# Ring-guarded stunt quadcopter

**Who and why**
- For a hobby brand selling online to teenagers and adults who fly indoors and in gardens.
- They crash often. Most returns come from dead motors, broken propellers and parcel damage.

**What it must do**
- Fly rolls and flips by remote control, with lights that show which end is the front.
- Guard the blades all round in bumps at walking pace (1 m/s), without marking walls or furniture.
- Lift 30 g extra, such as a small camera under the body.
- Run at 7.4 V and 44 W on average, for 0.13 h (about 8 minutes) a charge.
- Answer the brand's 2.4 GHz handset at 50 m.

**Limits**
- Size: within 600 x 600 x 120 mm, ready to fly.
- Mass: 370 g at most with battery.
- Survives a 0.5 m fall onto a hard floor, either way up.
- Survives a 0.8 m drop in its carton.

**Must fit**
- The brand's existing battery: 7.4 V, 850 mAh, 31 x 54 x 15.5 mm, 46 g, with leads at one narrow end and an XT30 plug.
- The battery changes by hand, and unplugging it cuts all power.

**Repair**
- A motor or a propeller is replaced with a small screwdriver and no soldering.

**Volume and price**
- 60,000 a year.
- A lower-middle-priced product. Cost matters in every piece, but a cheap craft that comes back is no bargain.

**Maker**
- A consumer-goods factory with plastics and foam moulding, sheet forming, metal cutting, pressing, casting, printing and electronics assembly, and the usual suppliers of catalogue motors, fasteners, profiles and batteries.

## Design

**What hovering costs**

The battery is fixed, so flight time depends on mass and rotor area. I start with a budget of 286 g and four 200 mm propellers on a 260 mm square. Ideal hover power rises with weight to the power 1.5 and falls with diameter, so 120 mm propellers would need 1.67 times as much. Going the other way, 220 mm still fits the 600 mm limit. But the guard grows with the rotors, by perhaps 15 g, and that eats most of the 9% gain. I stay at 200 mm.

I plan on 1.3 N of thrust per rotor at 4,850 rpm and 20 mN m, to be confirmed on a thrust stand. Four give 5.2 N.

A brushed can motor of 12 x 10 x 25 mm is cheap and needs only one transistor. It gives 2.1 mN m continuously and 3.8 at peak, far too little to turn such a propeller directly. Brushless motors could, but each needs a three-phase controller, which this price won't carry. So I gear down: 11 teeth to 66 at module 0.4 is 6:1, and at 88% efficiency the rotor gets 11 mN m continuously and 20 at peak.

**A soft guard that weighs little**

Four thin polypropylene hoops would weigh perhaps 30 g. They need spokes, though the foam rings turn out to need stays too. They also meet furniture with a hard edge, and leave me still needing a body. One foam moulding makes guard, body and a wall for the light strips, and it pads the craft in its carton. At this volume a steam-chest mould is justified.

Our foam weighs 150 g/L. A solid hull would come to about 250 g and the craft to 470 g, which is over the limit and leaves a thrust ratio of only 1.1. So the hull is cored from below. Side walls are 3.6 mm, flat decks 4.1 mm and braces 3.2 mm, with a zigzag of braces in each waist against twist. I estimate 112 g for it and 333 g for the craft. That is 47 g over my budget, and the comparison with the brief below shows what it costs.

The rings stand from 45 to 73 mm above the floor, with the blade plane at 69 mm, so the tips run inside them. The bores come no closer than about 8 mm to the tips. Ring walls have 4 degrees of draft so that the foam strips off its deep cores.

The light strips' lamps stand about 2 mm out from the foam, so on a plain side they would meet a flat wall first. A foam lip therefore runs under the strips, where the mould parts. It is 3.2 mm thick and stands out 4.5 mm, which is 2.9 mm further than the lamps when the craft is level. As the craft tilts toward the wall the lamps come closer to it, until at about 20 degrees the deck's edge above them touches too, and still leaves them 0.6 mm. The lip weighs about 4 g. It stops only in the waists, where the strips' leads come out some 30 mm behind the rings' sides.

**Arms and hub carry the flight loads**

Foam this thin can't hold motors in line, so a cross of four arms carries the drives and the hull only sits on it. Each arm is a bought carbon tube, 4 x 4 x 0.5 mm. Its second moment is (4⁴ − 3⁴)/12 = 14.6 mm⁴. At full thrust, 146 mm out from its clamp, it bends by about 0.9 mm at 100 GPa. A frame moulded in glass-filled nylon with the same section, at 6 GPa, would bend by 15 mm and tilt the rotors.

In a hard landing I allow 10 N at a foot, up to 179 mm from the clamp. That is 1,790 N mm over 7.3 mm³, or 245 MPa, under half of the 600 MPa or more that pultruded carbon takes along its fibres.

The hub is an ABS tray on two crossed channels, 14.2 mm deep in the middle. The same 10 N acts 217 mm from the centre, on a section modulus of about 100 mm³, and gives 22 MPa. The channels are open at the top, so an arm drops in with its plugs already on. A pin enters the tube near its inner end and a clamp holds it 10 mm in from the channel's end. That last 10 mm of bed matters when the craft falls upside down on a propeller: the bed carries the arm while the clamp holds it down. I allow 8 N at the rotor, which puts 8 × 136/10 = 109 N on the clamp.

**One drive, made four times**

The pod is one moulding that holds two 3 x 6 x 2.5 mm ball bearings, the motor, the arm and the light, and it ends in a foot. It forms both bearing seats and the motor's pilot, which keeps the gear centres at 15.45 mm. In hover a motor takes 1.8 A × 7.4 V = 13.3 W and puts out about 5.7 W, so nearly 8 W becomes heat, most of it in the can. ABS would soften there. The pod is PA6-GF30 and its cover PA6, with inlets in the cover's back and slots in the motor pocket to pass the downwash.

The main gear is acetal. At peak its teeth carry 20/13.2 = 1.5 N. The 3 mm shaft is 7075 aluminium instead of steel, which saves about 6 g over four. Thrust goes from the propeller through a cross screw into the shaft, then through the gear's collar into the lower bearing. Propellers are polypropylene in two hands, red in front and black behind.

**Wires, battery and board**

Two motor wires and two light wires run inside each arm. At the pod, a small board ends the motor wires in a socket, so a motor unplugs. The control board is 50 mm square and sits on four silicone dampers to keep vibration from its motion sensor. One damper stands 3 mm aside, so the board fits only one way. A 31 mm wire, a quarter wave at 2.4 GHz, is the aerial.

The battery slides into a cradle under the hub and is held by a side catch. Above it are 2 mm for swelling, filled by a foam pad. The board's own lead hangs out through a window in the hub and is tied to a post, so a pull on the plug doesn't reach the solder.

**Putting it together and taking it apart**

Each drive is built and run on the bench. The motor cover goes on the arm before the pod does, because the plugs won't pass its nose. It waits 40 mm back and slides home last. Then the four drives are laid in the hub and clamped, and the board is fitted and plugged in. The propellers go on before the hull, while a straight driver still reaches their screws. The hull is lowered, and a ring-shaped upper cover, screwed from below, clamps its foam to the hub. The cradle, canopy and battery follow. The light strips' leads have 150 mm to spare, so the hull lifts off before they are unplugged.

To change a motor, take out one screw, slide the cover back, unplug the motor and pull it out. To change a propeller with the hull on takes a stub driver, since there are only about 105 to 125 mm between screw head and foam.

**Against the brief**

- Rolls and flips: to be tested.
- Lights that show the front: met, blue round the front half and red round the rear.
- Size: met, about 527 x 547 x 101 mm over lip and canopy, within 600 x 600 x 120 mm.
- Mass: met on my estimate of 333 g against 370 g; to be weighed.
- 30 g payload: to be tested. 5.2 N against 3.56 N would leave a ratio of 1.46, but the motors then hover still further above their continuous torque, so this waits for the stronger ones named below.
- 44 W average: missed. 7.8 A × 7.4 V = 58 W.
- 0.13 h of flight: missed. 0.85 Ah/7.8 A = 0.11 h, or 6.5 minutes. The hull must be moulded in foam of about 50 g/L, with beads fine enough to fill its thin walls and braces. That saves 75 g and, with 15 g for the stays named below, brings hover to 54 × (273/333)^1.5 + 4 = 44 W, or 0.14 h, but softens the rings. That is 44 W with nothing to spare and a pack flown empty, so both figures must be measured in flight, with the stays in the downwash.
- Bumps at 1 m/s: missed on paper. I estimate that a ring's side gives 1.3 mm/N, so a tip may graze the foam from about 0.4 m/s. At 1 m/s the side gives about 20 mm, against 8 mm of room. The outer corners are far softer, at about 18 mm/N. The rings won't stop a hard knock. Stays from each pod must brace its ring below the blades, so that guard and rotor move together. Their number and stiffness have to be worked out for the lighter, softer foam, within about 15 g for all, and the arms checked for the bumps they then take.
- No marks on walls: to be tested. The lip keeps a flat wall off the lamps, but a level edge such as a table top's can still reach in above it. In the lighter foam the lip will squash more, so it must be tested in that.
- 0.5 m falls and the carton drop: to be tested, but on paper the hub fails the fall. That brings 0.333 × 9.81 × 0.5 = 1.6 J, while at 10 N a foot the four arms bend 13 mm and take up only 0.26 J. Taking up the rest needs about 2.5 times the load, which puts 55 MPa on the hub, where ABS yields at about 40, and some 610 MPa on the arms. The hub needs deeper beams or a stronger plastic, and arms and clamps have to be worked out for this fall, either way up. The carton should hold the hull, not the slender feet.
- 50 m radio range: to be tested.
- Battery: met. It fits, with 31.6 x 17.5 mm of room for its 31 x 15.5 mm section, changes by hand, and its plug cuts all power.
- Repair without soldering: met for propellers, with the stub driver. For motors it is to be tested: they are pressed in, and the tightest seat may hold one too hard to pull by hand.
- Cost: not costed. Pieces, moulds and assembly have to be priced before release.

One more weak spot is the motors' load. Hover takes 20 × 0.82/1.3 = 12.6 mN m at each rotor against 11 continuous, and 13.7 with the payload. With the lighter hull and 15 g of stays these fall to 10.3 and 11.4, so the payload still takes the motors past their continuous torque. They must give way to motors of the same mass, rated for at least 11.4/(6 × 0.88) = 2.2 mN m. Motor temperature and brush life need an endurance test with the payload on before release.

The model that follows still has the heavy foam, the unbraced rings and the weaker motors and hub. Please don't put the craft on sale until the lighter hull, the stays and the stronger motors and hub are in it and, with the lip, have passed their tests.

design.py (build123d, millimetres) builds the pieces and their assembly, and ends with product, the parts list, where each made piece names the folder of its shop programs. Its other words: bodies: what moves as one, the first standing still; joins: how the copies of a body hold; joints: a tree, each at 0 in the pose drawn; flexible: thin and springy; couples: gears, screws, belts and cables; cables: drawn only; order: each copy with the way it comes from, and how far; show: about six seconds of the product at work; in_place: wound, tied or threaded where it sits; yearly: how many are made in a year; spec: the ratings, loads, sizes and flows of such a product; drives: what moves each axis; tools: tool points with their payload; balances: it walks, flies, swims or balances; tolerances: datums, sizes and fits that matter, by piece. Part 1 of 2:

FILE: design.py
"""Ring-guarded a foam hull on a cross of four arms with geared brushed drives.

The nose points to -y and the feet stand on z = 0. Drive pieces are drawn about the rotor axis with +x outward;
hub, upper cover and board are drawn with the arms along x and y, and stand turned by HUB_TURN.
"""
import functools
import math

from build123d import *


# ---------------------------------------------------------------- layout
ROTOR_PITCH = 260
ROTOR_R = ROTOR_PITCH / math.sqrt(2)
HUB_TURN = 45
# name, bearing of the arm, sense of rotation from above, propeller, its angle to the arm
ROTORS = (("front left", 315, -1, "Red propeller CW-1", 10), ("front right", 225, 1, "Red propeller CCW-1", 100),
          ("rear right", 135, -1, "Black propeller CW-1", 15), ("rear left", 45, 1, "Black propeller CCW-1", 85))
WALL, THIN_WALL = 1.2, 1  # of the mouldings
DRAFT, SLIGHT_DRAFT, SHUT_OFF = 1, 0.6, 3.5  # the last on edges beside which a mould's halves shut on each other
PILOT, DRAFTED_PILOT, SCREW_HOLE, BOSS_D = 1.35, 1.4, 1.9, 3.8  # for 1.7 mm tapping screws
LEAD_IN, ROOT_FILLET = 0.3, 0.4
CORNER_R = WALL / 2  # where two walls meet

# ---------------------------------------------------------------- hull
HULL_Z0, HULL_PARTING, BRIDGE_Z, HULL_Z1 = 45, 45.6, 67, 73
BELLY_Z, POCKET_Z = 34, 57.5  # keel and pocket floors
FOAM_DRAFT, RING_DRAFT = 2, 4  # the deep ring walls need more, to strip off their cores
# The shop's foam weighs 150 g/L, so the hull is cored from below and braced
HULL_WALL, HULL_CROWN, HULL_FLAT, CHANNEL_Z, DECK_EDGE = 3.6, 3.15, 4.1, 69.5, 7
HULL_RIBS = ((-1, 315), (1, 45))  # front and rear ring: bearing of the rib across the channel
# braces against twist, in plan: a zigzag in the waist, and from the well's wall to the fuselage's side
WAIST_BRACES, WELL_BRACE, BRACE_T, BRACE_Z = ((106, 12), (130, -6), (156, 14)), ((27, 29), (50, 35)), 3.2, 50
KEEL_INSET = (0.4, 0.15)  # at its bottom and at the hull
ROOF_OPENING = ((15, -104), (24, -70), (30.2, -42), (30.2, 38), (24, 65), (14, 112))  # half of it, under the canopy
WAIST_ARCH, WELL_ARCH = (27, 53), (17, 61)  # half width and top of the gaps in the keel and in the well's wall
END_ARCHES = ((17, -194, -180), (19.5, 182, 196))  # half width and ends of the gaps in the spine's walls, where they double a ring's
# distance of a ring's bore from its rotor axis, every 30 degrees from +x
FRONT_BORE = (111, 117, 125, 122, 120, 118, 114, 121, 128, 125, 121, 113)
REAR_BORE = (109, 108, 110, 116, 121, 119, 112, 116, 120, 117, 120, 114)
# a ring's top, falling outward from the ridge: distance from the bore, height
RING_CROWN = ((22.5, 56), (20.8, 61), (17.8, 65.4), (13.8, 69), (9.2, 71.6), (4.4, HULL_Z1))
RING_LIP_Z, RING_LIP = 69.8, ((1.9, 70.9), (2.5, 72), (3.7, 73.1), (5.6, 74.5))  # the rounding from bore to ridge
# half of the outer wall in plan, from nose to tail
RIM = ((0, -257), (35, -258), (70, -264), (105, -271), (140, -271), (178, -260), (212, -237), (240, -203), (255, -162), (259, -120),
       (254, -78), (242, -45), (231, -20), (228, 3), (231, 26), (241, 52), (253, 88), (256, 130), (248, 173), (228, 211), (197, 241),
       (158, 259), (118, 266), (78, 258), (46, 239), (24, 218), (10, 206), (0, 203))
# pockets between the rings: each side is an arc through three points
FRONT_POCKET = ((0, -199), (-17, -222), (-42, -243), (0, -241), (42, -243), (17, -222))
WAIST_POCKET = ((182, 3), (199, -5), (216, -21), (213, 3), (216, 26), (199, 11))
INNER_POCKET = ((118, 3), (85, 10), (56, 24), (57, 2), (56, -21), (85, -6))
POCKET_CORNER, POCKET_DRAFT = 2, 5
# fuselage: y, half width, top, fullness of the section
FUSELAGE = ((-198, 9, 64, 2.6), (-175, 16, 73, 3.2), (-150, 18.5, 77, 3.6), (-125, 20, 80, 3.6), (-100, 25, 84, 3.2), (-75, 34, 88, 2.9),
            (-50, 45, 91, 2.9), (-20, 53, 92, 2.9), (10, 54, 92, 2.9), (40, 52, 89, 2.8), (70, 37, 84, 2.9), (100, 26, 80, 3.4),
            (125, 22, 77.5, 4), (160, 20.5, 75.5, 4.4), (200, 15, 73.5, 4.4))
FUSELAGE_Z0, FUSELAGE_SECTIONS = HULL_Z0 + 0.5, 28
BELLY_HALF, BELLY_FLAT = 98, 68  # half lengths at the hull and at the bottom
WELL_R, LEDGE_R, LID_R, LID_OPENING, LEDGE_Z = 38.1, 35.7, 38, 67, 68  # room for the board
FOAM_SQUEEZE, FOAM_GRIP = 0.3, 0.4  # under the upper cover's rim, and round its spigot
LEAD_SLOT_Y, LEAD_SLOT_W, LEAD_SLOT_Z = 3, 1.2, 48.5  # 0.2 narrower than a light strip's two leads, which are pressed into it
LEAD_CLIP_X, LEAD_CLIP_W = (78, 170, 198), 9.5  # slotted tabs that hold the leads where no wall or brace does
SERVICE_LOOP_R, SERVICE_LOOP_Z = 24, (75, 80)  # spare lead under the canopy

# ---------------------------------------------------------------- canopy and light strips
CANOPY_T, GLUE = 0.38, 0.05  # wall after forming, and bond line
CANOPY_EDGE = ((20, -110), (23.5, -90), (29, -70), (36, -45), (41, -20), (42, 5), (38, 35), (29.5, 65), (22.5, 92), (19, 118))
COCKPIT_Y, COCKPIT_Z, COCKPIT_R, COCKPIT_HALF = -10, 56, 45, 100
STRIP_Z0, STRIP_W, STRIP_T, STRIP_GAP, LED_PITCH = 48.5, 8, 0.4, 12, 33.3
STRIP_LED = (3.5, 1.8, 2.8)
STRIP_LIP, STRIP_LIP_Z = 4.5, 48.2  # reach and top of the hull's lip under the strips, which keeps a flat wall off the lamps at any tilt

# ---------------------------------------------------------------- arm, hub, upper cover
ARM_Z, ARM_W = 39, 4
ARM_WALL, ARM_CORNER, ARM_L, ARM_HOLE, ARM_HOLE_IN = 0.5, 0.5, 135, 1.5, 5
ARM_END = -33  # from the rotor axis
ARM_ROOT = ROTOR_R + ARM_END - ARM_L
SOCKET_BORE, SOCKET_L, SOCKET_W = ARM_W + 0.05, 13, 6.5
SOCKET_PLAIN, SOCKET_RIB_PITCH = 1, 2.8  # behind the mouth, two ribs run along the roof and two along the floor, by the tube's side walls
SOCKET_Z0, SOCKET_Z1 = ARM_Z - ARM_W / 2 - WALL, ARM_Z + ARM_W / 2 + WALL
WIRE_GAP = 2.8  # window in the socket's end wall, which keeps the wires off the tube's cut edge
HUB_R, HUB_RIM_R, HUB_RIM_Z, HUB_FLOOR = 41.5, 38, 39.3, SOCKET_Z0 + THIN_WALL
# the two crossed channels that the arms lie in: outside width, reach, height under the clamps and in the middle
BEAM_W, BEAM_R, BEAM_Z0, BEAM_Z1, BEAM_RAMP = 7, 48, 45, 50, (18, 33)
BEAM_FILLET = 0.8  # where they meet each other and the clamps' bosses
ARM_PIN, ARM_PIN_H = ARM_HOLE - 0.1, 0.7  # stands in the tube's lower wall
CLAMP_L, CLAMP_W, CLAMP_T, CLAMP_GAP, CLAMP_RIB, CLAMP_SCREW_Y = 10, 14, 2, 0.3, 1.2, 4.8  # the gap stays open, so the screws press on the tube
CLAMP_SETBACK = 10  # of the screws from the channel's end: the bed beyond them carries a pod that is pressed down
CLAMP_R, CLAMP_Z = BEAM_R - CLAMP_SETBACK, BEAM_Z0 + CLAMP_GAP
POST_AT, POST_D, POST_Z = (29.5, 12), 6.4, 60
CRADLE_SCREW_AT, CRADLE_BOSS_Z = (21, 11), 43
HUB_VENT_R, HUB_VENT_D, HUB_VENT_STEP = 30, 10.5, 22  # each side of nose and tail
HUB_WINDOW = ((10, 2.5), (15.5, 8), (20, 6))  # half of a window in the floor, each side of the battery's pad
XT30, XT30_PITCH = (10.2, 5.2, 8), 5  # Amass XT30
POWER_WINDOW_X, POWER_AT = -32, (-31, 24, 26)  # where the battery lead leaves the hub, and where its socket hangs
TIE_Z, TIE_W, TIE_T, TIE_HEAD = 44.5, 2.5, 1, 4

# ---------------------------------------------------------------- board
BOARD_W, BOARD_CORNER, BOARD_T, BOARD_Z = 50, 8, 0.8, 54
DAMPER_R, DAMPER_KEY = 24.5, 3  # the front one of the four stands aside, so the board fits one way only
DAMPER_D, DAMPER_HOLE, DAMPER_BORE, DAMPER_POST_D = 6.5, 4.5, 3.4, 5.9
DAMPER_LIP, DAMPER_SQUEEZE, WASHER = 1.2, 0.2, (6, 0.5)  # each lip is squeezed until the washer meets the post
DAMPER_SEAT_Z, DAMPER_POST_Z = BOARD_Z - DAMPER_LIP + DAMPER_SQUEEZE, BOARD_Z + BOARD_T + DAMPER_LIP - DAMPER_SQUEEZE
POWER_PAD_Y, POWER_PAD_HOLE = 5.8, 1.6
ANTENNA_AT, ANTENNA_HOLE, ANTENNA_L = (-13.5, -13.5), 0.6, 31  # a quarter wave at 2.4 GHz
MOTOR_SOCKET_AT, LIGHT_SOCKET_AT, STRIP_SOCKET_AT = (20.5, 1.5), (21, -6.5), (13, -7.5)
POD_BOARD_X, POD_BOARD_W, POD_SOCKET_X, POD_PAD_X, POD_PAD_HOLE = (-40.2, -22.4), 8.6, -25.6, -29.6, 0.9
# pin pitch, pin, hole, housing length, width and height, plug height
XH = (2.5, 0.64, 1.0, 7.4, 5.75, 7, 7.8)  # JST XH, two poles
PICO = (1.25, 0.32, 0.5, 4.25, 3.2, 4.2, 4.4)  # Molex PicoBlade, two poles

# ---------------------------------------------------------------- battery and cradle
PACK, PACK_ROUND, PACK_Y, PACK_PLAY = (31, 54, 15.5), 2.5, -2, 0.3  # two 753048 pouch cells, shrink-wrapped
PAD, PACK_HEADROOM = (18, 26, 3), 2  # a foam pad fills the room that the pack may swell into
PACK_Z = SOCKET_Z0 - PACK_HEADROOM - PACK[2]
PACK_REAR, BAY_HALF = PACK_Y + PACK[1] / 2, PACK[0] / 2 + PACK_PLAY
MOUTH_Y, MOUTH_L, MOUTH_FLARE, FINGER_W = 28, 5, 1.5, 20
CATCH_ROOT, CATCH_ANCHOR, CATCH_T, CATCH_H, CATCH_LIP, CATCH_SLIT = -5, 10, 2.2, 13, 2, 1.2
CATCH_BARB, CATCH_RAMP, CATCH_TRAVEL = 3.8, 10, 3.9  # the barb reaches past the pack's rounded corner; 4 N frees it
CATCH_Z = PACK_Z + CATCH_LIP + CATCH_SLIT
STOP_L, STOP_H = 7, 9
BALANCE_AT = (4, 44, 26)

# ---------------------------------------------------------------- drive
MODULE, PINION_TEETH, GEAR_TEETH, SHIFT, BACKLASH, PRESSURE_ANGLE = 0.4, 11, 66, 0.3, 0.035, 20
MOTOR_X = -(MODULE * (PINION_TEETH + GEAR_TEETH) / 2 + 0.05)  # 0.1 of backlash in all, and a contact ratio of 1.4
MOTOR_D, MOTOR_FLATS, MOTOR_L, MOTOR_BOSS, MOTOR_SHAFT = 12, 10, 25, (4, 0.8), 1.5  # N50 can
TERMINAL_AT = (3.5, 2.8)
PINION_Z, PINION_FACE, PINION_BORE = 25.5, 3.5, MOTOR_SHAFT - 0.02
GEAR_Z, GEAR_FACE, GEAR_HUB_D, GEAR_COLLAR_D, GEAR_RIM_R, GEAR_WINDOWS = 26, 2.5, 6, 4.6, 11.2, 6
SHAFT_D, SHAFT_Z0, SHAFT_L, CROSS_Z, CROSS_THREAD = 3, 22.5, 41, 59.5, 1.6
SHAFT_FLAT, SHAFT_FLAT_L, PROP_PLAY = 1.1, 7.5, 0.05  # the flat lines the propeller up with the cross hole
BEARING_D, BEARING_W = 6, 2.5  # MR63
BEARING_GRIP, GEAR_GRIP, PILOT_GRIP, PLUG_GRIP = 0.06, 0.08, 0.04, 0.03  # interference across each seat
ARM_GRIP, CAN_GRIP = 0.08, 0.1  # across the pod's ribs, which hardly crush: these are the tightest sizes, and the tolerance lies on the loose side
CRUSH_RIB_W, CRUSH_RIB_H, CRUSH_RIB_ANGLE, MOTOR_PILOT_H = 0.6, 6, 35, 2.6
GUARD_R, GUARD_WALL, GUARD_Z0, DECK_Z, GUARD_Z1 = 16, 1.2, 25, 29.6, 31
SPOKE_W, SPOKE_ROOT_H, TOWER_D, TOWER_Z1 = 1.6, 6, 8.6, 56
TOWER_BORE, POCKET_WALL, POCKET_Z1 = 5.3, 1, 43.8
POCKET_SLOT_X, POCKET_SLOT_Z = (-17.5, -12), 35  # cooling slot in each side of the motor's pocket
POCKET_SLOT_R = 2.5  # at the slot's foot
POD_SCREW, POD_PILOT = (1.4, 5), 1.1  # its blunt end passes the tube's upper wall and stays above the wires
FOOT_REACH, SKID_H, MID_LEG_W = 17, 4, (6.5, 3.6)
SIDE_LEG_Y, SIDE_LEG_W, SIDE_LEG_T, SIDE_LEG_ROOT, KNEE_Z = 15.4, 4, 1.4, 6.5, 19
LIGHT_X, LIGHT_Z, LIGHT_D = -27.5, 34, 3  # seat for a 3 mm LED, which a drop of glue keeps: a press fit would split the glass-filled boss
COVER_FLOOR = 32.4
# motor cover: x, half width, bottom, top
COVER = ((-50, 3.4, 35.6, 42.5), (-41, 6.4, 31.72, 47), (-35, 6.9, 31.66, 47.3), (-27, 7.3, 31.55, 60.5), (-14, 7.5, 31.4, 60.7))
COVER_WALL, COVER_NOTCH = 0.7, (-19, 49, 55.5)
COVER_PARK = 40  # how far back on the arm it waits while the pod is fitted out
COVER_INLET_Y, COVER_INLET_W, COVER_INLET_Z = 3.3, 3, (51, 58)  # two slots in the sloping back catch the downwash

# ---------------------------------------------------------------- propeller
BLADE_Z, END_PLAY, PROP_HUB_D, PROP_TOP, PROP_FLAT = 69, 0.2, 5.6, 73.2, 2.4
# radius, leading edge, trailing edge, blade angle, thickness, camber
BLADE = ((0, 4.5, -4.5, 0, 2.6, 0), (5, 5.5, -5, 9, 2.3, 0.1), (10, 6.5, -8, 17, 1.9, 0.4), (15, 7, -13.5, 20, 1.6, 0.8),
         (20, 7, -17, 21, 1.5, 1.1), (25, 7, -16.8, 21, 1.4, 1.1), (50, 6.5, -13.5, 17, 1.2, 0.9), (75, 6, -10, 13, 1.1, 0.7),
         (100, 5.5, -6.5, 10, 1, 0.4))
BLADE_STEP, BLADE_EDGE, BLADE_TIP_R = 5, 0.8, 3

FOOT_UP, UP, DOWN = (Align.CENTER, Align.CENTER, Align.MIN), (0, 0, 1), (0, 0, -1)
SLOPE, FOAM_SLOPE, RING_SLOPE, SHUT_SLOPE = (math.tan(math.radians(a)) for a in (DRAFT, FOAM_DRAFT, RING_DRAFT, SHUT_OFF))


# ================================================================ shared shapes
def level(z):
    return Plane.XY.offset(z)


def turned(x, y, angle):
    a = math.radians(angle)
    return x * math.cos(a) - y * math.sin(a), x * math.sin(a) + y * math.cos(a)


def in_hub(x, y):
    """A place in the craft's plan, in the coordinates of hub and board."""
    return turned(x, y, -HUB_TURN)


def corners(x, y):
    return [(x, y), (-x, y), (-x, -y), (x, -y)]


def peg(d, root, tip, at=(0, 0), draft=DRAFT):
    """A boss or core pin of diameter d at height root, which tapers toward height tip."""
    plane, length = Plane((*at, root), z_dir=(0, 0, tip - root)), abs(tip - root)
    if not draft:
        return Solid.make_cylinder(d / 2, length, plane)
    return Solid.make_cone(d / 2, d / 2 - length * math.tan(math.radians(draft)), length, plane)


def mouth(d, z, inward, at=(0, 0)):
    """The lead-in of a bore of diameter d that opens at height z."""
    return peg(d + 2 * LEAD_IN, z, z + inward * LEAD_IN, at, 45)


def brick(x0, x1, y0, y1, root, tip, draft=0):
    """A block that tapers from height root toward height tip."""
    less = abs(tip - root) * math.tan(math.radians(draft))
    ends = [Wire.make_polygon([(x0 + s, y0 + s, z), (x1 - s, y0 + s, z), (x1 - s, y1 - s, z), (x0 + s, y1 - s, z)]) for s, z in ((0, root), (less, tip))]
    return Solid.make_loft(ends, ruled=True) if draft else Solid.make_box(x1 - x0, y1 - y0, abs(tip - root), Plane((x0, y0, min(root, tip))))


def frame(x, half, z0, z1, corner=0):
    square = Wire.make_polygon([(x, -half, z0), (x, half, z0), (x, half, z1), (x, -half, z1)])
    return square.fillet_2d(corner, square.vertices()) if corner else square


def arm_socket(mouth_x, plain=SOCKET_L):
    """The square bore for an arm, as far as it is plain, with its lead-in and the wires' window at the socket's end."""
    rows = ((0, SOCKET_BORE / 2 + LEAD_IN), (LEAD_IN, SOCKET_BORE / 2), (plain, SOCKET_BORE / 2))
    bore = Solid.make_loft([frame(mouth_x + x, h, ARM_Z - h, ARM_Z + h, ARM_CORNER) for x, h in rows], ruled=True)
    end = mouth_x + SOCKET_L
    return [bore, brick(end, end + WALL, -WIRE_GAP / 2, WIRE_GAP / 2, ARM_Z - SOCKET_BORE / 2, ARM_Z + WIRE_GAP / 2)]


def rounded_at(solid, z, radius):
    return solid.fillet(radius, [e for e in solid.edges() if e.is_closed and abs(e.center().Z - z) < 0.01])


def rounded(block, radius, *open_ends):
    """A block with its edges rounded, but for those round the faces that look the given ways."""
    sharp = [e for end in open_ends for e in block.faces().sort_by(Axis((0, 0, 0), end))[-1].edges()]
    return block.fillet(radius, [e for e in block.edges() if e not in sharp])


def inside_corners(solid):
    """The edges at which two faces meet in a notch."""
    first, found = {}, ShapeList()
    for face in solid.faces():
        for edge in face.edges():
            normal = face.normal_at(edge @ 0.5)
            if normal.cross(first.setdefault(edge, normal)).dot(edge % 0.5) < -0.4:
                found.append(edge)
    return found


def upright(edge):
    return abs((edge % 0.5).Z) > 0.9


def between(rows, at):
    """The row at that station, on straight lines between the given rows."""
    a, b = next((a, b) for a, b in zip(rows, rows[1:]) if at <= b[0] + 1e-9)
    return [u + (v - u) * (at - a[0]) / (b[0] - a[0]) for u, v in zip(a, b)]


# ================================================================ hull
def contour(points, out, z):
    """A smooth closed line through the points, which run anticlockwise, moved outward by out."""
    spots, run = [Vector(x, y, z) for x, y in points], [0]
    for a, b in zip(spots, spots[1:] + spots[:1]):
        run.append(run[-1] + (b - a).length)
    line = Edge.make_spline(spots, periodic=True, parameters=run)
    moved = [p + line.tangent_at(p).cross(Vector(0, 0, 1)) * out for p in spots]
    return Wire([Edge.make_spline(moved, periodic=True, parameters=run)])


def rim_points():
    """The whole outer wall, from the tail round the nose."""
    return [(-x, y) for x, y in RIM[:0:-1]] + list(RIM[:-1])


def rim_band(out, z0, z1):
    return Solid.make_loft([contour(rim_points(), out - (z - HULL_PARTING) * RING_SLOPE, z) for z in (z0, z1)], ruled=True)


def bore_points(radii, side):
    spots = [turned(r, 0, 360 * k / len(radii)) for k, r in enumerate(radii)]
    return [(ROTOR_PITCH / 2 + x, side * ROTOR_PITCH / 2 + y) for x, y in spots]


def drafted(points, out, way, *zs):
    """A wall that stands out from the points at the parting, and leans from there outward (1) or inward (-1)."""
    return [contour(points, out + way * abs(z - HULL_PARTING) * RING_SLOPE, z) for z in zs]


def ring_bore(points):
    """A ring's bore, drafted from the parting and rounded at the top."""
    rows = drafted(points, 0, 1, HULL_Z0 - 1, HULL_PARTING, RING_LIP_Z)
    lip = Solid.make_loft([rows[-1], *(contour(points, out, z) for out, z in RING_LIP)])
    return Solid.make_loft(rows, ruled=True).fuse(lip, glue=True)


def pocket(points, wall=0, under=0):
    """A three-sided pocket with drafted walls, or the same grown by its wall and its floor."""
    floor = level(POCKET_Z - under)
    with BuildSketch(floor) as plan:
        with BuildLine():
            for k in (0, 2, 4):
                ThreePointArc(points[k], points[k + 1], points[(k + 2) % 6])
        make_face()
        fillet(plan.vertices(), POCKET_CORNER)
        offset(amount=wall - under * math.tan(math.radians(POCKET_DRAFT)))
    arcs = Wire([Edge.make_three_point_arc(e @ 0, e @ 0.5, e @ 1) for e in plan.sketch.edges()])
    with BuildPart() as room:
        extrude(Face(arcs), amount=HULL_Z1 + 2 - POCKET_Z + under, dir=(0, 0, 1))
        draft(room.faces().filter_by(Plane.XY, reverse=True), floor, -POCKET_DRAFT)
    return room.part


def arch(y, half, top, fullness):
    """A superellipse arch that leans in by the draft."""
    high, spots = top - FUSELAGE_Z0, []
    for k in range(17):
        c, s = math.cos(k * math.pi / 16), abs(math.sin(k * math.pi / 16))
        r = (abs(c) ** fullness + s ** fullness) ** (-1 / fullness)
        spots.append(Vector((half - FOAM_SLOPE * high * s * r) * c * r, y, FUSELAGE_Z0 + high * s * r))
    return Edge.make_spline(spots, parameters=list(range(17)))


def fuselage_row(y):
    """Half width, top and fullness at y, on smooth curves through the rows."""
    stations = [row[0] for row in FUSELAGE]
    curve = Edge.make_spline([Vector(*row[1:]) for row in FUSELAGE], parameters=stations)
    return tuple(curve.geom_adaptor().Value(y).Coord())


def fuselage_stations(short=0):
    first, last = FUSELAGE[0][0] + short, FUSELAGE[-1][0] - short
    return [first + (last - first) * k / (FUSELAGE_SECTIONS - 1) for k in range(FUSELAGE_SECTIONS)]


@functools.cache
def fuselage(skin=0):
    arches = [arch(y, half + skin, top + skin, n) for y, (half, top, n) in ((y, fuselage_row(y)) for y in fuselage_stations())]
    return Solid.make_loft([Wire([a, Edge.make_line(a @ 1, a @ 0)]) for a in arches])


def fuselage_plan(stations, inset, z):
    side = [Vector(fuselage_row(y)[0] - inset, y, z) for y in stations]
    other = [Vector(-p.X, p.Y, z) for p in reversed(side)]
    left, right = (Edge.make_spline(p, parameters=list(range(len(side)))) for p in (side, other))
    return Wire([left, Edge.make_line(side[-1], other[0]), right, Edge.make_line(other[-1], side[0])])


def belly():
    """The keel under the fuselage, with a ramp at each end."""
    rows = zip((BELLY_FLAT, BELLY_HALF), KEEL_INSET, (BELLY_Z, FUSELAGE_Z0 + 0.5))
    return Solid.make_loft([fuselage_plan([reach * k / 6 for k in range(-6, 7)], inset, z) for reach, inset, z in rows], ruled=True)


def fuselage_core(wall):
    """The room under the fuselage's arch."""
    sections, low = [], BELLY_Z - 1
    for y in fuselage_stations(wall + 0.1):
        half, top, fullness = fuselage_row(y)
        flare, rise, _ = (b - a for a, b in zip(fuselage_row(y - 0.5), fuselage_row(y + 0.5)))
        roof = arch(y, half - wall * math.hypot(1, flare) - KEEL_INSET[0], top - wall * math.hypot(1, rise), fullness)
        right, left = roof @ 0, roof @ 1
        feet = [Vector(p.X + math.copysign((FUSELAGE_Z0 - low) * SLOPE, p.X), y, low) for p in (left, right)]
        sections.append(Wire([roof, *(Edge.make_line(p, q) for p, q in zip([left, *feet], [*feet, right]))]))
    return Solid.make_loft(sections)


def roof_opening(floor):
    with BuildPart() as opening:
        with BuildSketch(level(floor)):
            Polygon(*ROOF_OPENING, *((-x, y) for x, y in ROOF_OPENING[::-1]), align=None)
        extrude(amount=30, dir=(0, 0, 1))
        draft(opening.faces().filter_by(Plane.XY, reverse=True), level(floor), -SHUT_OFF)
    return opening.part


def brace(start, end, low, thick=BRACE_T):
    """An upright rib from one place in plan to another, thinnest at its lower edge."""
    run = Vector(end) - Vector(start)
    return Plane((*start, 0), x_dir=run, z_dir=(0, 0, 1)) * brick(0, run.length, -thick / 2, thick / 2, low, LEDGE_Z + 30, -SLIGHT_DRAFT)


def arm_notch():
    """Room for a clamp and its screws' heads; beyond it the hull rests on the arm."""
    half, low = CLAMP_W / 2 + 0.5, BELLY_Z - 1
    clamp = brick(LEDGE_R - 5, BEAM_R + 0.5, -half, half, CLAMP_Z + CLAMP_T + 2, low, -FOAM_DRAFT)
    return clamp.fuse(brick(HUB_R, 2 * HUB_R, -SOCKET_BORE / 2, SOCKET_BORE / 2, ARM_Z + ARM_W / 2, low, -2 * FOAM_DRAFT))


def lead_slot(start, grow=0, draft=DRAFT):
    """The slot for a strip's leads, from x = start out through the left waist."""
    half = LEAD_SLOT_W / 2 + grow
    return brick(start, ROTOR_PITCH, LEAD_SLOT_Y - half, LEAD_SLOT_Y + half, LEAD_SLOT_Z + grow, BELLY_Z - 1, -draft)


def cored(solid, cores, z):
    """The solid less cores that lie inside it and open only in its flat underside at height z."""
    flat = lambda f: f.geom_type == GeomType.PLANE and abs(f.center().Z - z) < 0.01 and abs(f.normal_at().Z) > 0.99
    inner = [f for core in cores for f in core.faces()]
    lips = [lip for f in solid.faces() if flat(f) for lip in f.cut(*filter(flat, inner)).faces()]
    return Solid(Shell([*lips, *(f for f in (*solid.faces(), *inner) if not flat(f))]))


def channel_core(bores):
    """The channels under the left rings, bridges and pockets."""
    t, low, rim = HULL_WALL, HULL_Z0 - 1, rim_points()
    line = Edge.make_spline([Vector(*p) for p in RING_CROWN], parameters=list(range(len(RING_CROWN))))
    ceiling = [Vector(*p) + Vector(0, 0, 1).cross(line.tangent_at(Vector(*p))) * HULL_CROWN for p in RING_CROWN[:-1]]
    crowns = [Solid.make_loft([contour(b, p.X, p.Y) for p in (*ceiling, Vector(t, CHANNEL_Z))]) for b in bores]
    deck = Solid.make_loft([contour(rim, out, z) for out, z in ((-1, low - 1), (-1, BRIDGE_Z - DECK_EDGE - 1.5), (1.2 - DECK_EDGE, BRIDGE_Z - HULL_FLAT))], ruled=True)
    wall = Solid.make_loft([contour(rim, -t - (z - HULL_PARTING) * RING_SLOPE, z) for z in (low, HULL_Z1)], ruled=True)
    walls = [Solid.make_loft([contour(b, t + (z - HULL_PARTING) * RING_SLOPE, z) for z in (low - 1, HULL_Z1)], ruled=True) for b in bores]
    walls += [pocket(p, t - 0.3, HULL_FLAT) for p in (WAIST_POCKET, INNER_POCKET, FRONT_POCKET)]
    walls.append(Solid.make_loft([fuselage_plan(fuselage_stations(), inset, z) for inset, z in ((0, low - 1), (-0.6, HULL_Z1))], ruled=True))
    rib = brace((BLADE[-1][0], 0), (1.5 * BLADE[-1][0], 0), low - 1)
    walls += [Pos(ROTOR_PITCH / 2, side * ROTOR_PITCH / 2) * Rot(0, 0, a) * rib for side, a in HULL_RIBS]
    walls += [brace(a, b, low - 1) for a, b in zip(WAIST_BRACES, WAIST_BRACES[1:])]
    walls += [brace((x, LEAD_SLOT_Y - LEAD_CLIP_W / 2), (x, LEAD_SLOT_Y + LEAD_CLIP_W / 2), low - 1, HULL_FLAT) for x in LEAD_CLIP_X]
    half = brick(HULL_FLAT / 2, 2 * ROTOR_PITCH, -2 * ROTOR_PITCH, 2 * ROTOR_PITCH, HULL_Z0, HULL_Z1, DRAFT)
    return (deck.fuse(*crowns) & (wall & half)).cut(*walls).solids()


@functools.cache
def make_hull():
    """Built as its left half, and mirrored."""
    bores, rim, reach = [bore_points(FRONT_BORE, -1), bore_points(REAR_BORE, 1)], rim_points(), 2 * ROTOR_PITCH
    crowns = [Solid.make_loft([contour(b, out, z) for out, z in RING_CROWN]) for b in bores]
    holes = [*(ring_bore(b) for b in bores), *(pocket(p) for p in (WAIST_POCKET, INNER_POCKET, FRONT_POCKET))]
    deck = Solid.make_loft([contour(rim, out, z) for out, z in ((2, HULL_Z0 - 2), (2, BRIDGE_Z - DECK_EDGE), (2 - DECK_EDGE, BRIDGE_Z))], ruled=True)
    left = brick(0, reach, -reach, reach, 0, reach)
    wall = Solid.make_loft(drafted(rim, 0, -1, HULL_Z0, HULL_PARTING, HULL_PARTING + 30), ruled=True) & left
    # the lip under the light strips, with a gap in the waist for their leads
    lead_gap = brick(WAIST_POCKET[2][0], reach, LEAD_SLOT_Y - STRIP_GAP, LEAD_SLOT_Y + STRIP_GAP, HULL_Z0 - 1, STRIP_LIP_Z + 1, RING_DRAFT)
    lip = (Solid.make_loft(drafted(rim, STRIP_LIP, -1, HULL_Z0, HULL_PARTING, STRIP_LIP_Z), ruled=True) & left).cut(lead_gap)
    spine = fuselage().fuse(belly()) & left
    ledge, top, (half_gap, gap_z) = LEDGE_Z + FOAM_SQUEEZE, LEDGE_Z + 30, WAIST_ARCH
    braces = [brace(*((x, s * y) for x, y in WELL_BRACE), BRACE_Z) for s in (1, -1)]
    braces.append(brace((WELL_R, LEAD_SLOT_Y), (1.5 * WELL_R, LEAD_SLOT_Y), gap_z + 0.5, HULL_WALL))
    vault = fuselage_core(HULL_WALL).cut(peg(2 * (WELL_R + HULL_WALL), HUB_FLOOR, top, draft=-SLIGHT_DRAFT), *braces)
    # the well, whose wall stands on the hub's flange, and the ledge for the upper cover
    well = [peg(2 * WELL_R, HUB_FLOOR - 0.5, ledge - HULL_WALL, draft=SLIGHT_DRAFT), peg(2 * LEDGE_R, ledge, POST_Z),
            peg(2 * LID_R + 0.4, ledge, top, draft=-DRAFT), roof_opening(ledge)]
    # notches for the arms, and an arch through the well's wall
    notches = [arm_notch().rotate(Axis.Z, a) for a in (HUB_TURN, -HUB_TURN)]
    notches.append(brick(-WELL_ARCH[0], WELL_ARCH[0], -HUB_R - 4, HUB_R + 4, BELLY_Z - 1, WELL_ARCH[1], FOAM_DRAFT))
    gap = brick(HUB_R + 3, 1.5 * WELL_R, LEAD_SLOT_Y - half_gap, LEAD_SLOT_Y + half_gap, BELLY_Z - 1, gap_z, FOAM_DRAFT)
    with BuildPart() as body:
        add([deck, *crowns])
        add(wall, mode=Mode.INTERSECT)
        add(lip)
        add(holes, mode=Mode.SUBTRACT)
        add(spine)
        add([vault, *notches], mode=Mode.SUBTRACT)
        add(well[0].fuse(*well[1:]), mode=Mode.SUBTRACT)
    shell = cored(body.part, channel_core(bores), HULL_Z0)
    with BuildPart() as hull:
        add(shell)
        add([lead_slot(0).fuse(gap), *(brick(-half, half, y0, y1, HULL_Z0 - 1, WELL_ARCH[1], RING_DRAFT) for half, y0, y1 in END_ARCHES)], mode=Mode.SUBTRACT)
    half = hull.part.solid()
    return half.fuse(half.mirror(Plane.YZ), glue=True)


def canopy_form(skin):
    """The fuselage with the cockpit's blister, grown by skin."""
    with BuildPart() as blister:
        with BuildSketch(Plane.YZ):
            with Locations((COCKPIT_Y, COCKPIT_Z)):
                Ellipse(COCKPIT_HALF + skin, COCKPIT_R + skin)
                Rectangle(4 * COCKPIT_HALF, 2 * COCKPIT_R, align=(Align.CENTER, Align.MAX), mode=Mode.INTERSECT)
        revolve(axis=Axis((0, 0, COCKPIT_Z), (0, 1, 0)))
    return fuselage(skin).fuse(blister.part)


def canopy_plan():
    with BuildSketch() as plan:
        with BuildLine():
            Spline(*CANOPY_EDGE)
            Spline(*((-x, y) for x, y in CANOPY_EDGE))
            for x, y in (CANOPY_EDGE[0], CANOPY_EDGE[-1]):
                Line((x, y), (-x, y))
        make_face()
    return plan.sketch


def make_canopy():
    outside, inside, plan = canopy_form(GLUE + CANOPY_T), canopy_form(GLUE), canopy_plan()
    with BuildPart() as canopy:
        extrude(level(COCKPIT_Z + 2) * plan, amount=2 * COCKPIT_R, dir=(0, 0, 1))
        add(outside, mode=Mode.INTERSECT)
        add(inside, mode=Mode.SUBTRACT)
    return canopy.part


def make_strip(side):
    """A self-adhesive 8 mm light strip round the nose (-1) or the tail (1)."""
    z0, z1, reach = STRIP_Z0, STRIP_Z0 + STRIP_W, 2 * ROTOR_PITCH
    end = LEAD_SLOT_Y + side * STRIP_GAP / 2
    middle = (z0 + z1) / 2
    line = contour(rim_points(), GLUE + STRIP_T / 2 - (middle - HULL_PARTING) * RING_SLOPE, middle).edges()[0]
    centre, length = (0.5 if side < 0 else 0), line.length
    places = [(centre + (k + 0.5) * LED_PITCH / length) % 1 for k in range(-16, 16)]
    lamps = [Plane(line @ u, x_dir=line % u, z_dir=(0, 0, 1)) for u in places if side * ((line @ u).Y - end) > STRIP_LED[0]]
    outer, inner = rim_band(GLUE + STRIP_T, z0, z1), rim_band(GLUE, z0 - 1, z1 + 1)
    with BuildPart() as strip:
        add(outer)
        add(inner, mode=Mode.SUBTRACT)
        add(brick(-reach, reach, *sorted((end, side * reach)), 0, z1 + 1), mode=Mode.INTERSECT)
        with Locations(*lamps):
            Box(*STRIP_LED, align=(Align.CENTER, Align.MAX, Align.CENTER))
    return strip.part


# ================================================================ centre
POSTS = [in_hub(*p) for p in corners(*POST_AT)]
BOARD_SCREWS = [in_hub(*p) for p in ((DAMPER_R, 0), (0, DAMPER_R), (-DAMPER_R, 0), (DAMPER_KEY, -DAMPER_R))]
CLAMP_SCREWS = [turned(CLAMP_R, s * CLAMP_SCREW_Y, r[1] - HUB_TURN) for r in ROTORS for s in (1, -1)]
CRADLE_SCREWS = corners(*CRADLE_SCREW_AT)[1:]  # the catch takes the fourth corner
POWER_PADS = [in_hub(-DAMPER_R, s * POWER_PAD_Y) for s in (1, -1)]
POST_SPIGOT = 0.8
# sockets on the board: x, y and the direction of the pin row; all motor sockets have plus on pin 1
MOTOR_SOCKETS = [(*turned(*MOTOR_SOCKET_AT, r[1] - HUB_TURN), r[1] - HUB_TURN + 90) for r in ROTORS]
LIGHT_SOCKETS = [(*turned(*LIGHT_SOCKET_AT, r[1] - HUB_TURN), r[1] - HUB_TURN + 90) for r in ROTORS]
LIGHT_SOCKETS += [(*turned(*STRIP_SOCKET_AT, a), a + 90) for a in (0, 180)]


def socket_pins(place, kind):
    x, y, angle = place
    return [(x + dx, y + dy) for dx, dy in (turned(s * kind[0] / 2, 0, angle) for s in (-1, 1))]


def beam():
    """One of the hub's two crossed beams, deepest in the middle, where the arms' moment is greatest."""
    inner, outer = BEAM_RAMP
    with BuildPart() as solid:
        with BuildSketch(Plane.XZ):
            Polygon((0, SOCKET_Z0), (BEAM_R, SOCKET_Z0), (BEAM_R, BEAM_Z0), (outer, BEAM_Z0), (inner, BEAM_Z1), (0, BEAM_Z1), align=None)
            mirror(about=Plane.YZ)
        extrude(amount=BEAM_W, both=True)
        add(brick(-BEAM_R, BEAM_R, -BEAM_W / 2, BEAM_W / 2, SOCKET_Z0, BEAM_Z1, SLIGHT_DRAFT), mode=Mode.INTERSECT)
    return solid.part


def channel():
    """An arm's bed, open at the top so that the arm is laid in with its plugs on."""
    room = brick(BEAM_W / 2, BEAM_R + 1, -SOCKET_BORE / 2, SOCKET_BORE / 2, ARM_Z - ARM_W / 2, BEAM_Z1 + 1, -SLIGHT_DRAFT)
    return rounded(room, ARM_CORNER, UP, (1, 0, 0))


def make_hub():
    """A round tray on two crossed beams that bed the arms, with posts for upper cover and board; the hull sits on its flange."""
    bed, cell, one_beam = ARM_Z - ARM_W / 2, SOCKET_BORE / 2, beam()
    stop_x, stop_y = BAY_HALF + CATCH_T + CATCH_TRAVEL, PACK_REAR - 1
    with BuildPart() as cross:
        with PolarLocations(0, 2, 0, 180):
            add(one_beam)
        add([peg(BOSS_D + 0.2, SOCKET_Z0, BEAM_Z0, at, SLIGHT_DRAFT) for at in CLAMP_SCREWS])
        fillet(inside_corners(cross.part).filter_by(upright), BEAM_FILLET)
    with BuildPart() as hub:
        add([peg(2 * HUB_R, SOCKET_Z0, HUB_FLOOR), peg(2 * HUB_RIM_R, HUB_FLOOR, HUB_RIM_Z)])
        fillet(inside_corners(hub.part), CORNER_R)
        add(peg(2 * (HUB_RIM_R - THIN_WALL), HUB_RIM_Z, HUB_FLOOR), mode=Mode.SUBTRACT)
        add(cross.part)
        add([peg(POST_D, HUB_FLOOR, POST_Z + POST_SPIGOT, at, SLIGHT_DRAFT) for at in POSTS])
        add([peg(DAMPER_POST_D, HUB_FLOOR, DAMPER_SEAT_Z, at, SLIGHT_DRAFT) for at in BOARD_SCREWS])
        add([peg(BOSS_D, HUB_FLOOR, CRADLE_BOSS_Z, in_hub(*at)) for at in CRADLE_SCREWS])
        within_rim = inside_corners(hub.part).filter_by(lambda e: math.hypot((e @ 0.5).X, (e @ 0.5).Y) < HUB_RIM_R - THIN_WALL / 2)
        fillet(within_rim.filter_by_position(Axis.Z, SOCKET_Z0, HUB_RIM_Z - 0.1), CORNER_R)
        add(rounded(brick(-cell, cell, -cell, cell, bed, BEAM_Z1 + 1, -SLIGHT_DRAFT), CORNER_R, UP), mode=Mode.SUBTRACT)
        with PolarLocations(0, len(ROTORS)):
            add(channel(), mode=Mode.SUBTRACT)
            add(peg(ARM_PIN, bed, bed + ARM_PIN_H, (ARM_ROOT + ARM_HOLE_IN, 0), 3))
        for at in CLAMP_SCREWS:
            add([peg(DRAFTED_PILOT, BEAM_Z0, ARM_Z - 1, at, SLIGHT_DRAFT), peg(SCREW_HOLE, SOCKET_Z0, ARM_Z - 1, at)], mode=Mode.SUBTRACT)
        for at in POSTS:
            add(peg(POST_D - 2 * THIN_WALL + 0.1, SOCKET_Z0, POST_Z - WALL, at, SLIGHT_DRAFT), mode=Mode.SUBTRACT)
            add(peg(BOSS_D + 0.1, POST_Z, POST_Z + POST_SPIGOT, at, -8), mode=Mode.SUBTRACT)
            add(peg(SCREW_HOLE, POST_Z - WALL, POST_Z, at, 0), mode=Mode.SUBTRACT)
        for at in BOARD_SCREWS:
            add(peg(DAMPER_BORE + 0.06, DAMPER_SEAT_Z, DAMPER_POST_Z, at, SLIGHT_DRAFT))
            add(peg(DAMPER_POST_D - 2 * THIN_WALL - 0.1, SOCKET_Z0, DAMPER_SEAT_Z - 2, at, SLIGHT_DRAFT), mode=Mode.SUBTRACT)
            add(peg(DRAFTED_PILOT, DAMPER_POST_Z, DAMPER_SEAT_Z - 2, at, SLIGHT_DRAFT), mode=Mode.SUBTRACT)
        with Locations(Rot(0, 0, -HUB_TURN)):
            add([peg(DRAFTED_PILOT, SOCKET_Z0, CRADLE_BOSS_Z, at, SLIGHT_DRAFT) for at in CRADLE_SCREWS], mode=Mode.SUBTRACT)
            # the stop that ends the battery catch's travel, and its gusset
            add(brick(stop_x, stop_x + WALL + 0.2, stop_y - STOP_L / 2, stop_y + STOP_L / 2, SOCKET_Z0, SOCKET_Z0 - STOP_H, SLIGHT_DRAFT))
            add(brick(stop_x + 0.5, stop_x + STOP_L - 2, stop_y - WALL / 2, stop_y + WALL / 2, SOCKET_Z0, SOCKET_Z0 - STOP_H + 1, SLIGHT_DRAFT))
        fillet(inside_corners(hub.part).filter_by_position(Axis.Z, SOCKET_Z0 - 0.1, SOCKET_Z0 + 0.1), CORNER_R)
        # vents for the board; the battery lead's XT30 socket passes the oblong one on the right
        with BuildSketch(level(SOCKET_Z0).rotated((0, 0, -HUB_TURN))):
            with Locations(*corners(*turned(HUB_VENT_R, 0, 90 - HUB_VENT_STEP))):
                Circle(HUB_VENT_D / 2)
            with Locations((POWER_WINDOW_X, 0), (-POWER_WINDOW_X, 0)):
                RectangleRounded(XT30[1] + 1.6, XT30[0] + 1.6, 1)
        extrude(amount=WALL, mode=Mode.SUBTRACT)
        with BuildSketch(level(SOCKET_Z0).rotated((0, 0, -HUB_TURN))) as windows:
            with PolarLocations(0, 2):
                Polygon(*((x, -y) for x, y in HUB_WINDOW), *HUB_WINDOW[::-1], align=None)
            fillet(windows.vertices(), 2)
        extrude(amount=WALL, mode=Mode.SUBTRACT)
    return hub.part


def make_arm_clamp():
    """A plate whose two ribs reach down into the channel and press on the tube's side walls."""
    half, edge = CLAMP_L / 2, ARM_W / 2 + 0.05
    with BuildPart() as clamp:
        with BuildSketch(level(CLAMP_Z)):
            Rectangle(CLAMP_L, BEAM_W - 1)
            SlotOverall(CLAMP_W, BOSS_D + 2, rotation=90)
            with GridLocations(0, 2 * CLAMP_SCREW_Y, 1, 2):
                Circle(SCREW_HOLE / 2, mode=Mode.SUBTRACT)
        extrude(amount=CLAMP_T)
        add([brick(-half, half, y, y + CLAMP_RIB, CLAMP_Z, ARM_Z + ARM_W / 2, DRAFT) for y in (-edge, edge - CLAMP_RIB)])
    return clamp.part


def make_upper_cover():
    """A ring over the board's well: its rim presses the hull on the hub, and its spigot stays in the foam when the hull is lifted."""
    spigot = 2 * (LEDGE_R + FOAM_GRIP)
    with BuildPart() as lid:
        add(peg(2 * LID_R, LEDGE_Z, LEDGE_Z + THIN_WALL))
        add(peg(spigot, LEDGE_Z, LEDGE_Z - 2, draft=5))
        add(rounded_at(peg(spigot - 2 * WALL - 0.1, LEDGE_Z - 2, LEDGE_Z, draft=3), LEDGE_Z, ROOT_FILLET), mode=Mode.SUBTRACT)
        add(peg(LID_OPENING, LEDGE_Z, LEDGE_Z + THIN_WALL, draft=-DRAFT), mode=Mode.SUBTRACT)
        for at in POSTS:
            add([peg(BOSS_D + 0.3, LEDGE_Z, POST_Z, at), peg(2 * BOSS_D, LEDGE_Z, LEDGE_Z + THIN_WALL, at)])
            add(peg(DRAFTED_PILOT, POST_Z, LEDGE_Z + THIN_WALL, at, SLIGHT_DRAFT), mode=Mode.SUBTRACT)
    return lid.part


def cradle_mouth(wall):
    """Floor and far wall from the catch onward, flaring at the end: the room in them, or with a wall their outside."""
    sections, end = [], MOUTH_Y + MOUTH_L
    for y, flare in ((PACK_REAR - 1, 0), (MOUTH_Y, 0), (end + MOUTH_L, 2 * MOUTH_FLARE)):
        far, low = -BAY_HALF - wall - flare, PACK_Z - wall - flare
        outline = Wire.make_polygon([(BAY_HALF, y, low), (far, y, low), (far - (SOCKET_Z0 - PACK_Z + wall) * SLOPE, y, SOCKET_Z0), (BAY_HALF, y, SOCKET_Z0)])
        sections.append(outline.fillet_2d(CORNER_R + wall, outline.vertices().group_by(Axis.Z)[0].sort_by(Axis.X)[:1]))
    mouth_end = brick(-2 * BAY_HALF, BAY_HALF - CATCH_BARB - MOUTH_FLARE, 0, end, PACK_Z - WALL - MOUTH_FLARE, SOCKET_Z0 + 1, -SHUT_OFF)
    flared = Solid.make_loft(sections, ruled=True)
    return flared & mouth_end if wall else flared


def round_catch():
    """The room that frees the catch from the near wall."""
    return brick(0, 3 * BAY_HALF, CATCH_ROOT, 2 * PACK[1], PACK_Z + CATCH_LIP, SOCKET_Z0 + 1, -SHUT_OFF)


def catch():
    """The near wall's free end: a leaf, a slightly hooked barb, and a ramp that leads the pack in and takes the finger."""
    half, nose, tip, thick = BAY_HALF, PACK_REAR + PACK_PLAY, BAY_HALF - CATCH_BARB, 1.9
    outline = [(half, CATCH_ROOT - 2), (half + CATCH_T, CATCH_ROOT - 2), (half + CATCH_T, nose + 2), (tip + thick + 0.6, nose + 2),
               (half + MOUTH_FLARE + thick - 0.4, nose + CATCH_RAMP - 0.8), (half + MOUTH_FLARE, nose + CATCH_RAMP), (tip, nose + 1), (tip, nose - 0.2), (half, nose + 0.1)]
    with BuildPart() as leaf:
        with BuildSketch(level(CATCH_Z)) as plan:
            Polygon(*outline, align=None)
            fillet([plan.vertices().sort_by_distance((*outline[k], 0))[0] for k in (3, 8)], ROOT_FILLET)
        extrude(amount=CATCH_H)
        draft(leaf.faces().filter_by(Plane.XY, reverse=True), level(CATCH_Z), SLIGHT_DRAFT)
    return leaf.part


def finger_notch():
    """In the front wall: a finger pushes the pack out through it."""
    front = PACK_REAR - PACK[1] - PACK_PLAY
    notch = brick(-FINGER_W / 2, FINGER_W / 2, front - 3, front + 1, PACK_Z + 2 * CATCH_LIP, SOCKET_Z0 + 1, -SHUT_OFF)
    return rounded(notch, WALL, UP, (0, 1, 0), (0, -1, 0))

def make_cradle():
    """An open tray for the battery, with a flared mouth and a springy catch in one side."""
    half, front, rear, under = BAY_HALF, PACK_REAR - PACK[1] - PACK_PLAY, PACK_REAR - 1, PACK_Z - WALL
    leaf = catch()
    with BuildPart() as cradle:
        add(rounded(brick(-half - WALL, half + WALL, front - WALL, rear, under, SOCKET_Z0, -DRAFT), CORNER_R + WALL, UP, (0, 1, 0)))
        add(rounded(brick(0, half + CATCH_T, CATCH_ROOT - CATCH_ANCHOR, CATCH_ROOT + 1, under, SOCKET_Z0, -DRAFT), CORNER_R + WALL, UP, (0, 1, 0), (0, -1, 0)))
        add(cradle_mouth(WALL))
        with BuildSketch(level(SOCKET_Z0)):
            for x, y in CRADLE_SCREWS:
                with Locations((x / 2, y)):
                    SlotCenterToCenter(abs(x), 6)
            with Locations(*CRADLE_SCREWS):
                Circle(SCREW_HOLE / 2, mode=Mode.SUBTRACT)
        extrude(amount=-WALL)
        fillet(inside_corners(cradle.part).filter_by_position(Axis.Z, SOCKET_Z0 - WALL - 0.1, SOCKET_Z0), CORNER_R)
        add([rounded(brick(-half, half, front, rear + 1, PACK_Z, SOCKET_Z0 + 1, -DRAFT), CORNER_R, UP, (0, 1, 0)), cradle_mouth(0), round_catch()], mode=Mode.SUBTRACT)
        add(leaf)
        # windows in the floor
        with BuildSketch(level(under)):
            with Locations((0, PACK_Y - 1)):
                with GridLocations(14, 24, 2, 2):
                    RectangleRounded(11.5, 21, 2)
        extrude(amount=WALL, mode=Mode.SUBTRACT)
        add(finger_notch(), mode=Mode.SUBTRACT)
    return cradle.part


def make_board():
    with BuildPart() as board:
        with BuildSketch() as outline:
            Rectangle(BOARD_W, BOARD_W)
            chamfer(outline.vertices(), BOARD_CORNER)
            holes = [(BOARD_SCREWS, DAMPER_HOLE), (POWER_PADS, POWER_PAD_HOLE), ([ANTENNA_AT], ANTENNA_HOLE)]
            holes += [(socket_pins(p, XH), XH[2]) for p in MOTOR_SOCKETS] + [(socket_pins(p, PICO), PICO[2]) for p in LIGHT_SOCKETS]
            for places, d in holes:
                with Locations(*places):
                    Circle(d / 2, mode=Mode.SUBTRACT)
        extrude(amount=BOARD_T)
    return board.part


# ================================================================ drive
TAIL_R = MOTOR_D / 2 + POCKET_WALL + 0.5
POD_STEP_X = MOTOR_X - TAIL_R - 0.3
POD_STEP = [(POD_STEP_X + 0.15 - (z - GUARD_Z0) * SHUT_SLOPE, z) for z in (GUARD_Z0, SOCKET_Z0)]  # from the guard's tail up to the arm socket
POD_SCREW_X = ARM_END - ARM_HOLE_IN
POD_SOCKET = (POD_SOCKET_X, 0, 90)
POD_PADS = socket_pins((POD_PAD_X, 0, 90), XH)


def teardrop(inset, z):
    """The gear guard in plan: round the gear, and out to a tail round the pinion."""
    big, small = GUARD_R - inset, TAIL_R - inset
    angle = math.degrees(math.acos((big - small) / MOTOR_X))
    (ax, ay), (bx, by) = turned(big, 0, angle), turned(small, 0, angle)
    bx += MOTOR_X
    return Wire([Edge.make_three_point_arc((ax, -ay, z), (big, 0, z), (ax, ay, z)), Edge.make_line((ax, ay, z), (bx, by, z)),
                 Edge.make_three_point_arc((bx, by, z), (MOTOR_X - small, 0, z), (bx, -by, z)), Edge.make_line((bx, -by, z), (ax, -ay, z))])


def guard(inset, z1):
    return Solid.extrude_taper(Face(teardrop(inset, GUARD_Z0)), (0, 0, z1 - GUARD_Z0), DRAFT)


def leaning(face):
    """A section at the guard's lower edge, carried down and outward to the floor."""
    return Solid.extrude(Pos(0, 0, GUARD_Z0) * face, (FOOT_REACH, 0, -GUARD_Z0))


def can(grow):
    """The N50 motor's section: round with two flats."""
    with BuildSketch() as section:
        Circle(MOTOR_D / 2 + grow)
        Rectangle(2 * MOTOR_D, MOTOR_FLATS + 2 * grow, mode=Mode.INTERSECT)
    return section.sketch


def lean(z):
    """How far the foot has sloped outward at height z."""
    return FOOT_REACH * (1 - z / GUARD_Z0)


def between_legs(reach):
    """The room between the side legs, which widens toward the floor."""
    half = SIDE_LEG_Y - SIDE_LEG_T / 2
    return brick(-reach, reach, -half, half, GUARD_Z0, 0, -SLIGHT_DRAFT)


def make_foot():
    """A middle leg and two thin side legs, which slope outward to a curved skid."""
    inner, far = GUARD_R - GUARD_WALL, 3 * GUARD_R
    with BuildSketch() as hoop:
        Circle(GUARD_R)
        Circle(inner, mode=Mode.SUBTRACT)
        with Locations((SIDE_LEG_W / 2, 0)):
            Rectangle(far, far, align=(Align.MIN, Align.CENTER), mode=Mode.INTERSECT)
    skid = leaning(hoop.sketch.faces()[0])
    with BuildPart() as legs:
        with BuildSketch(*(Plane.XZ.offset(s * SIDE_LEG_Y) for s in (1, -1))):
            Polygon((lean(0) - 0.5, 0), (lean(0) + SIDE_LEG_W, 0), (lean(KNEE_Z) + SIDE_LEG_W, KNEE_Z), (SIDE_LEG_ROOT, GUARD_Z0), (-0.5, GUARD_Z0), align=None)
        extrude(amount=SIDE_LEG_T / 2, both=True)
        add(between_legs(far), mode=Mode.SUBTRACT)
        add(brick(-far, far, -GUARD_R, GUARD_R, 0, GUARD_Z0, SLIGHT_DRAFT), mode=Mode.INTERSECT)
    with BuildPart() as foot:
        add(skid)
        with BuildSketch(Plane.YZ) as view:
            top, bottom = MID_LEG_W
            Polygon((bottom / 2, SKID_H), (far, SKID_H), (far, GUARD_Z0), (top / 2, GUARD_Z0), align=None)
            fillet(view.vertices().group_by(Axis.Y)[0].sort_by(Axis.X)[0], 2)
            mirror(about=Plane.YZ)
        extrude(amount=far, both=True, mode=Mode.SUBTRACT)
        add(legs.part)
    return foot.part


def spoke():
    """From the guard to the tower, deepest at the tower."""
    rim, half = GUARD_R - GUARD_WALL / 2, SPOKE_W / 2
    rows = ((DECK_Z, rim, half), (GUARD_Z1 - 0.1, rim, half - 0.03), (DECK_Z + SPOKE_ROOT_H, TOWER_D / 2 - 0.5, half - 0.15))
    return Solid.make_loft([Wire.make_polygon([(0, -h, z), (x, -h, z), (x, h, z), (0, h, z)]) for z, x, h in rows], ruled=True)
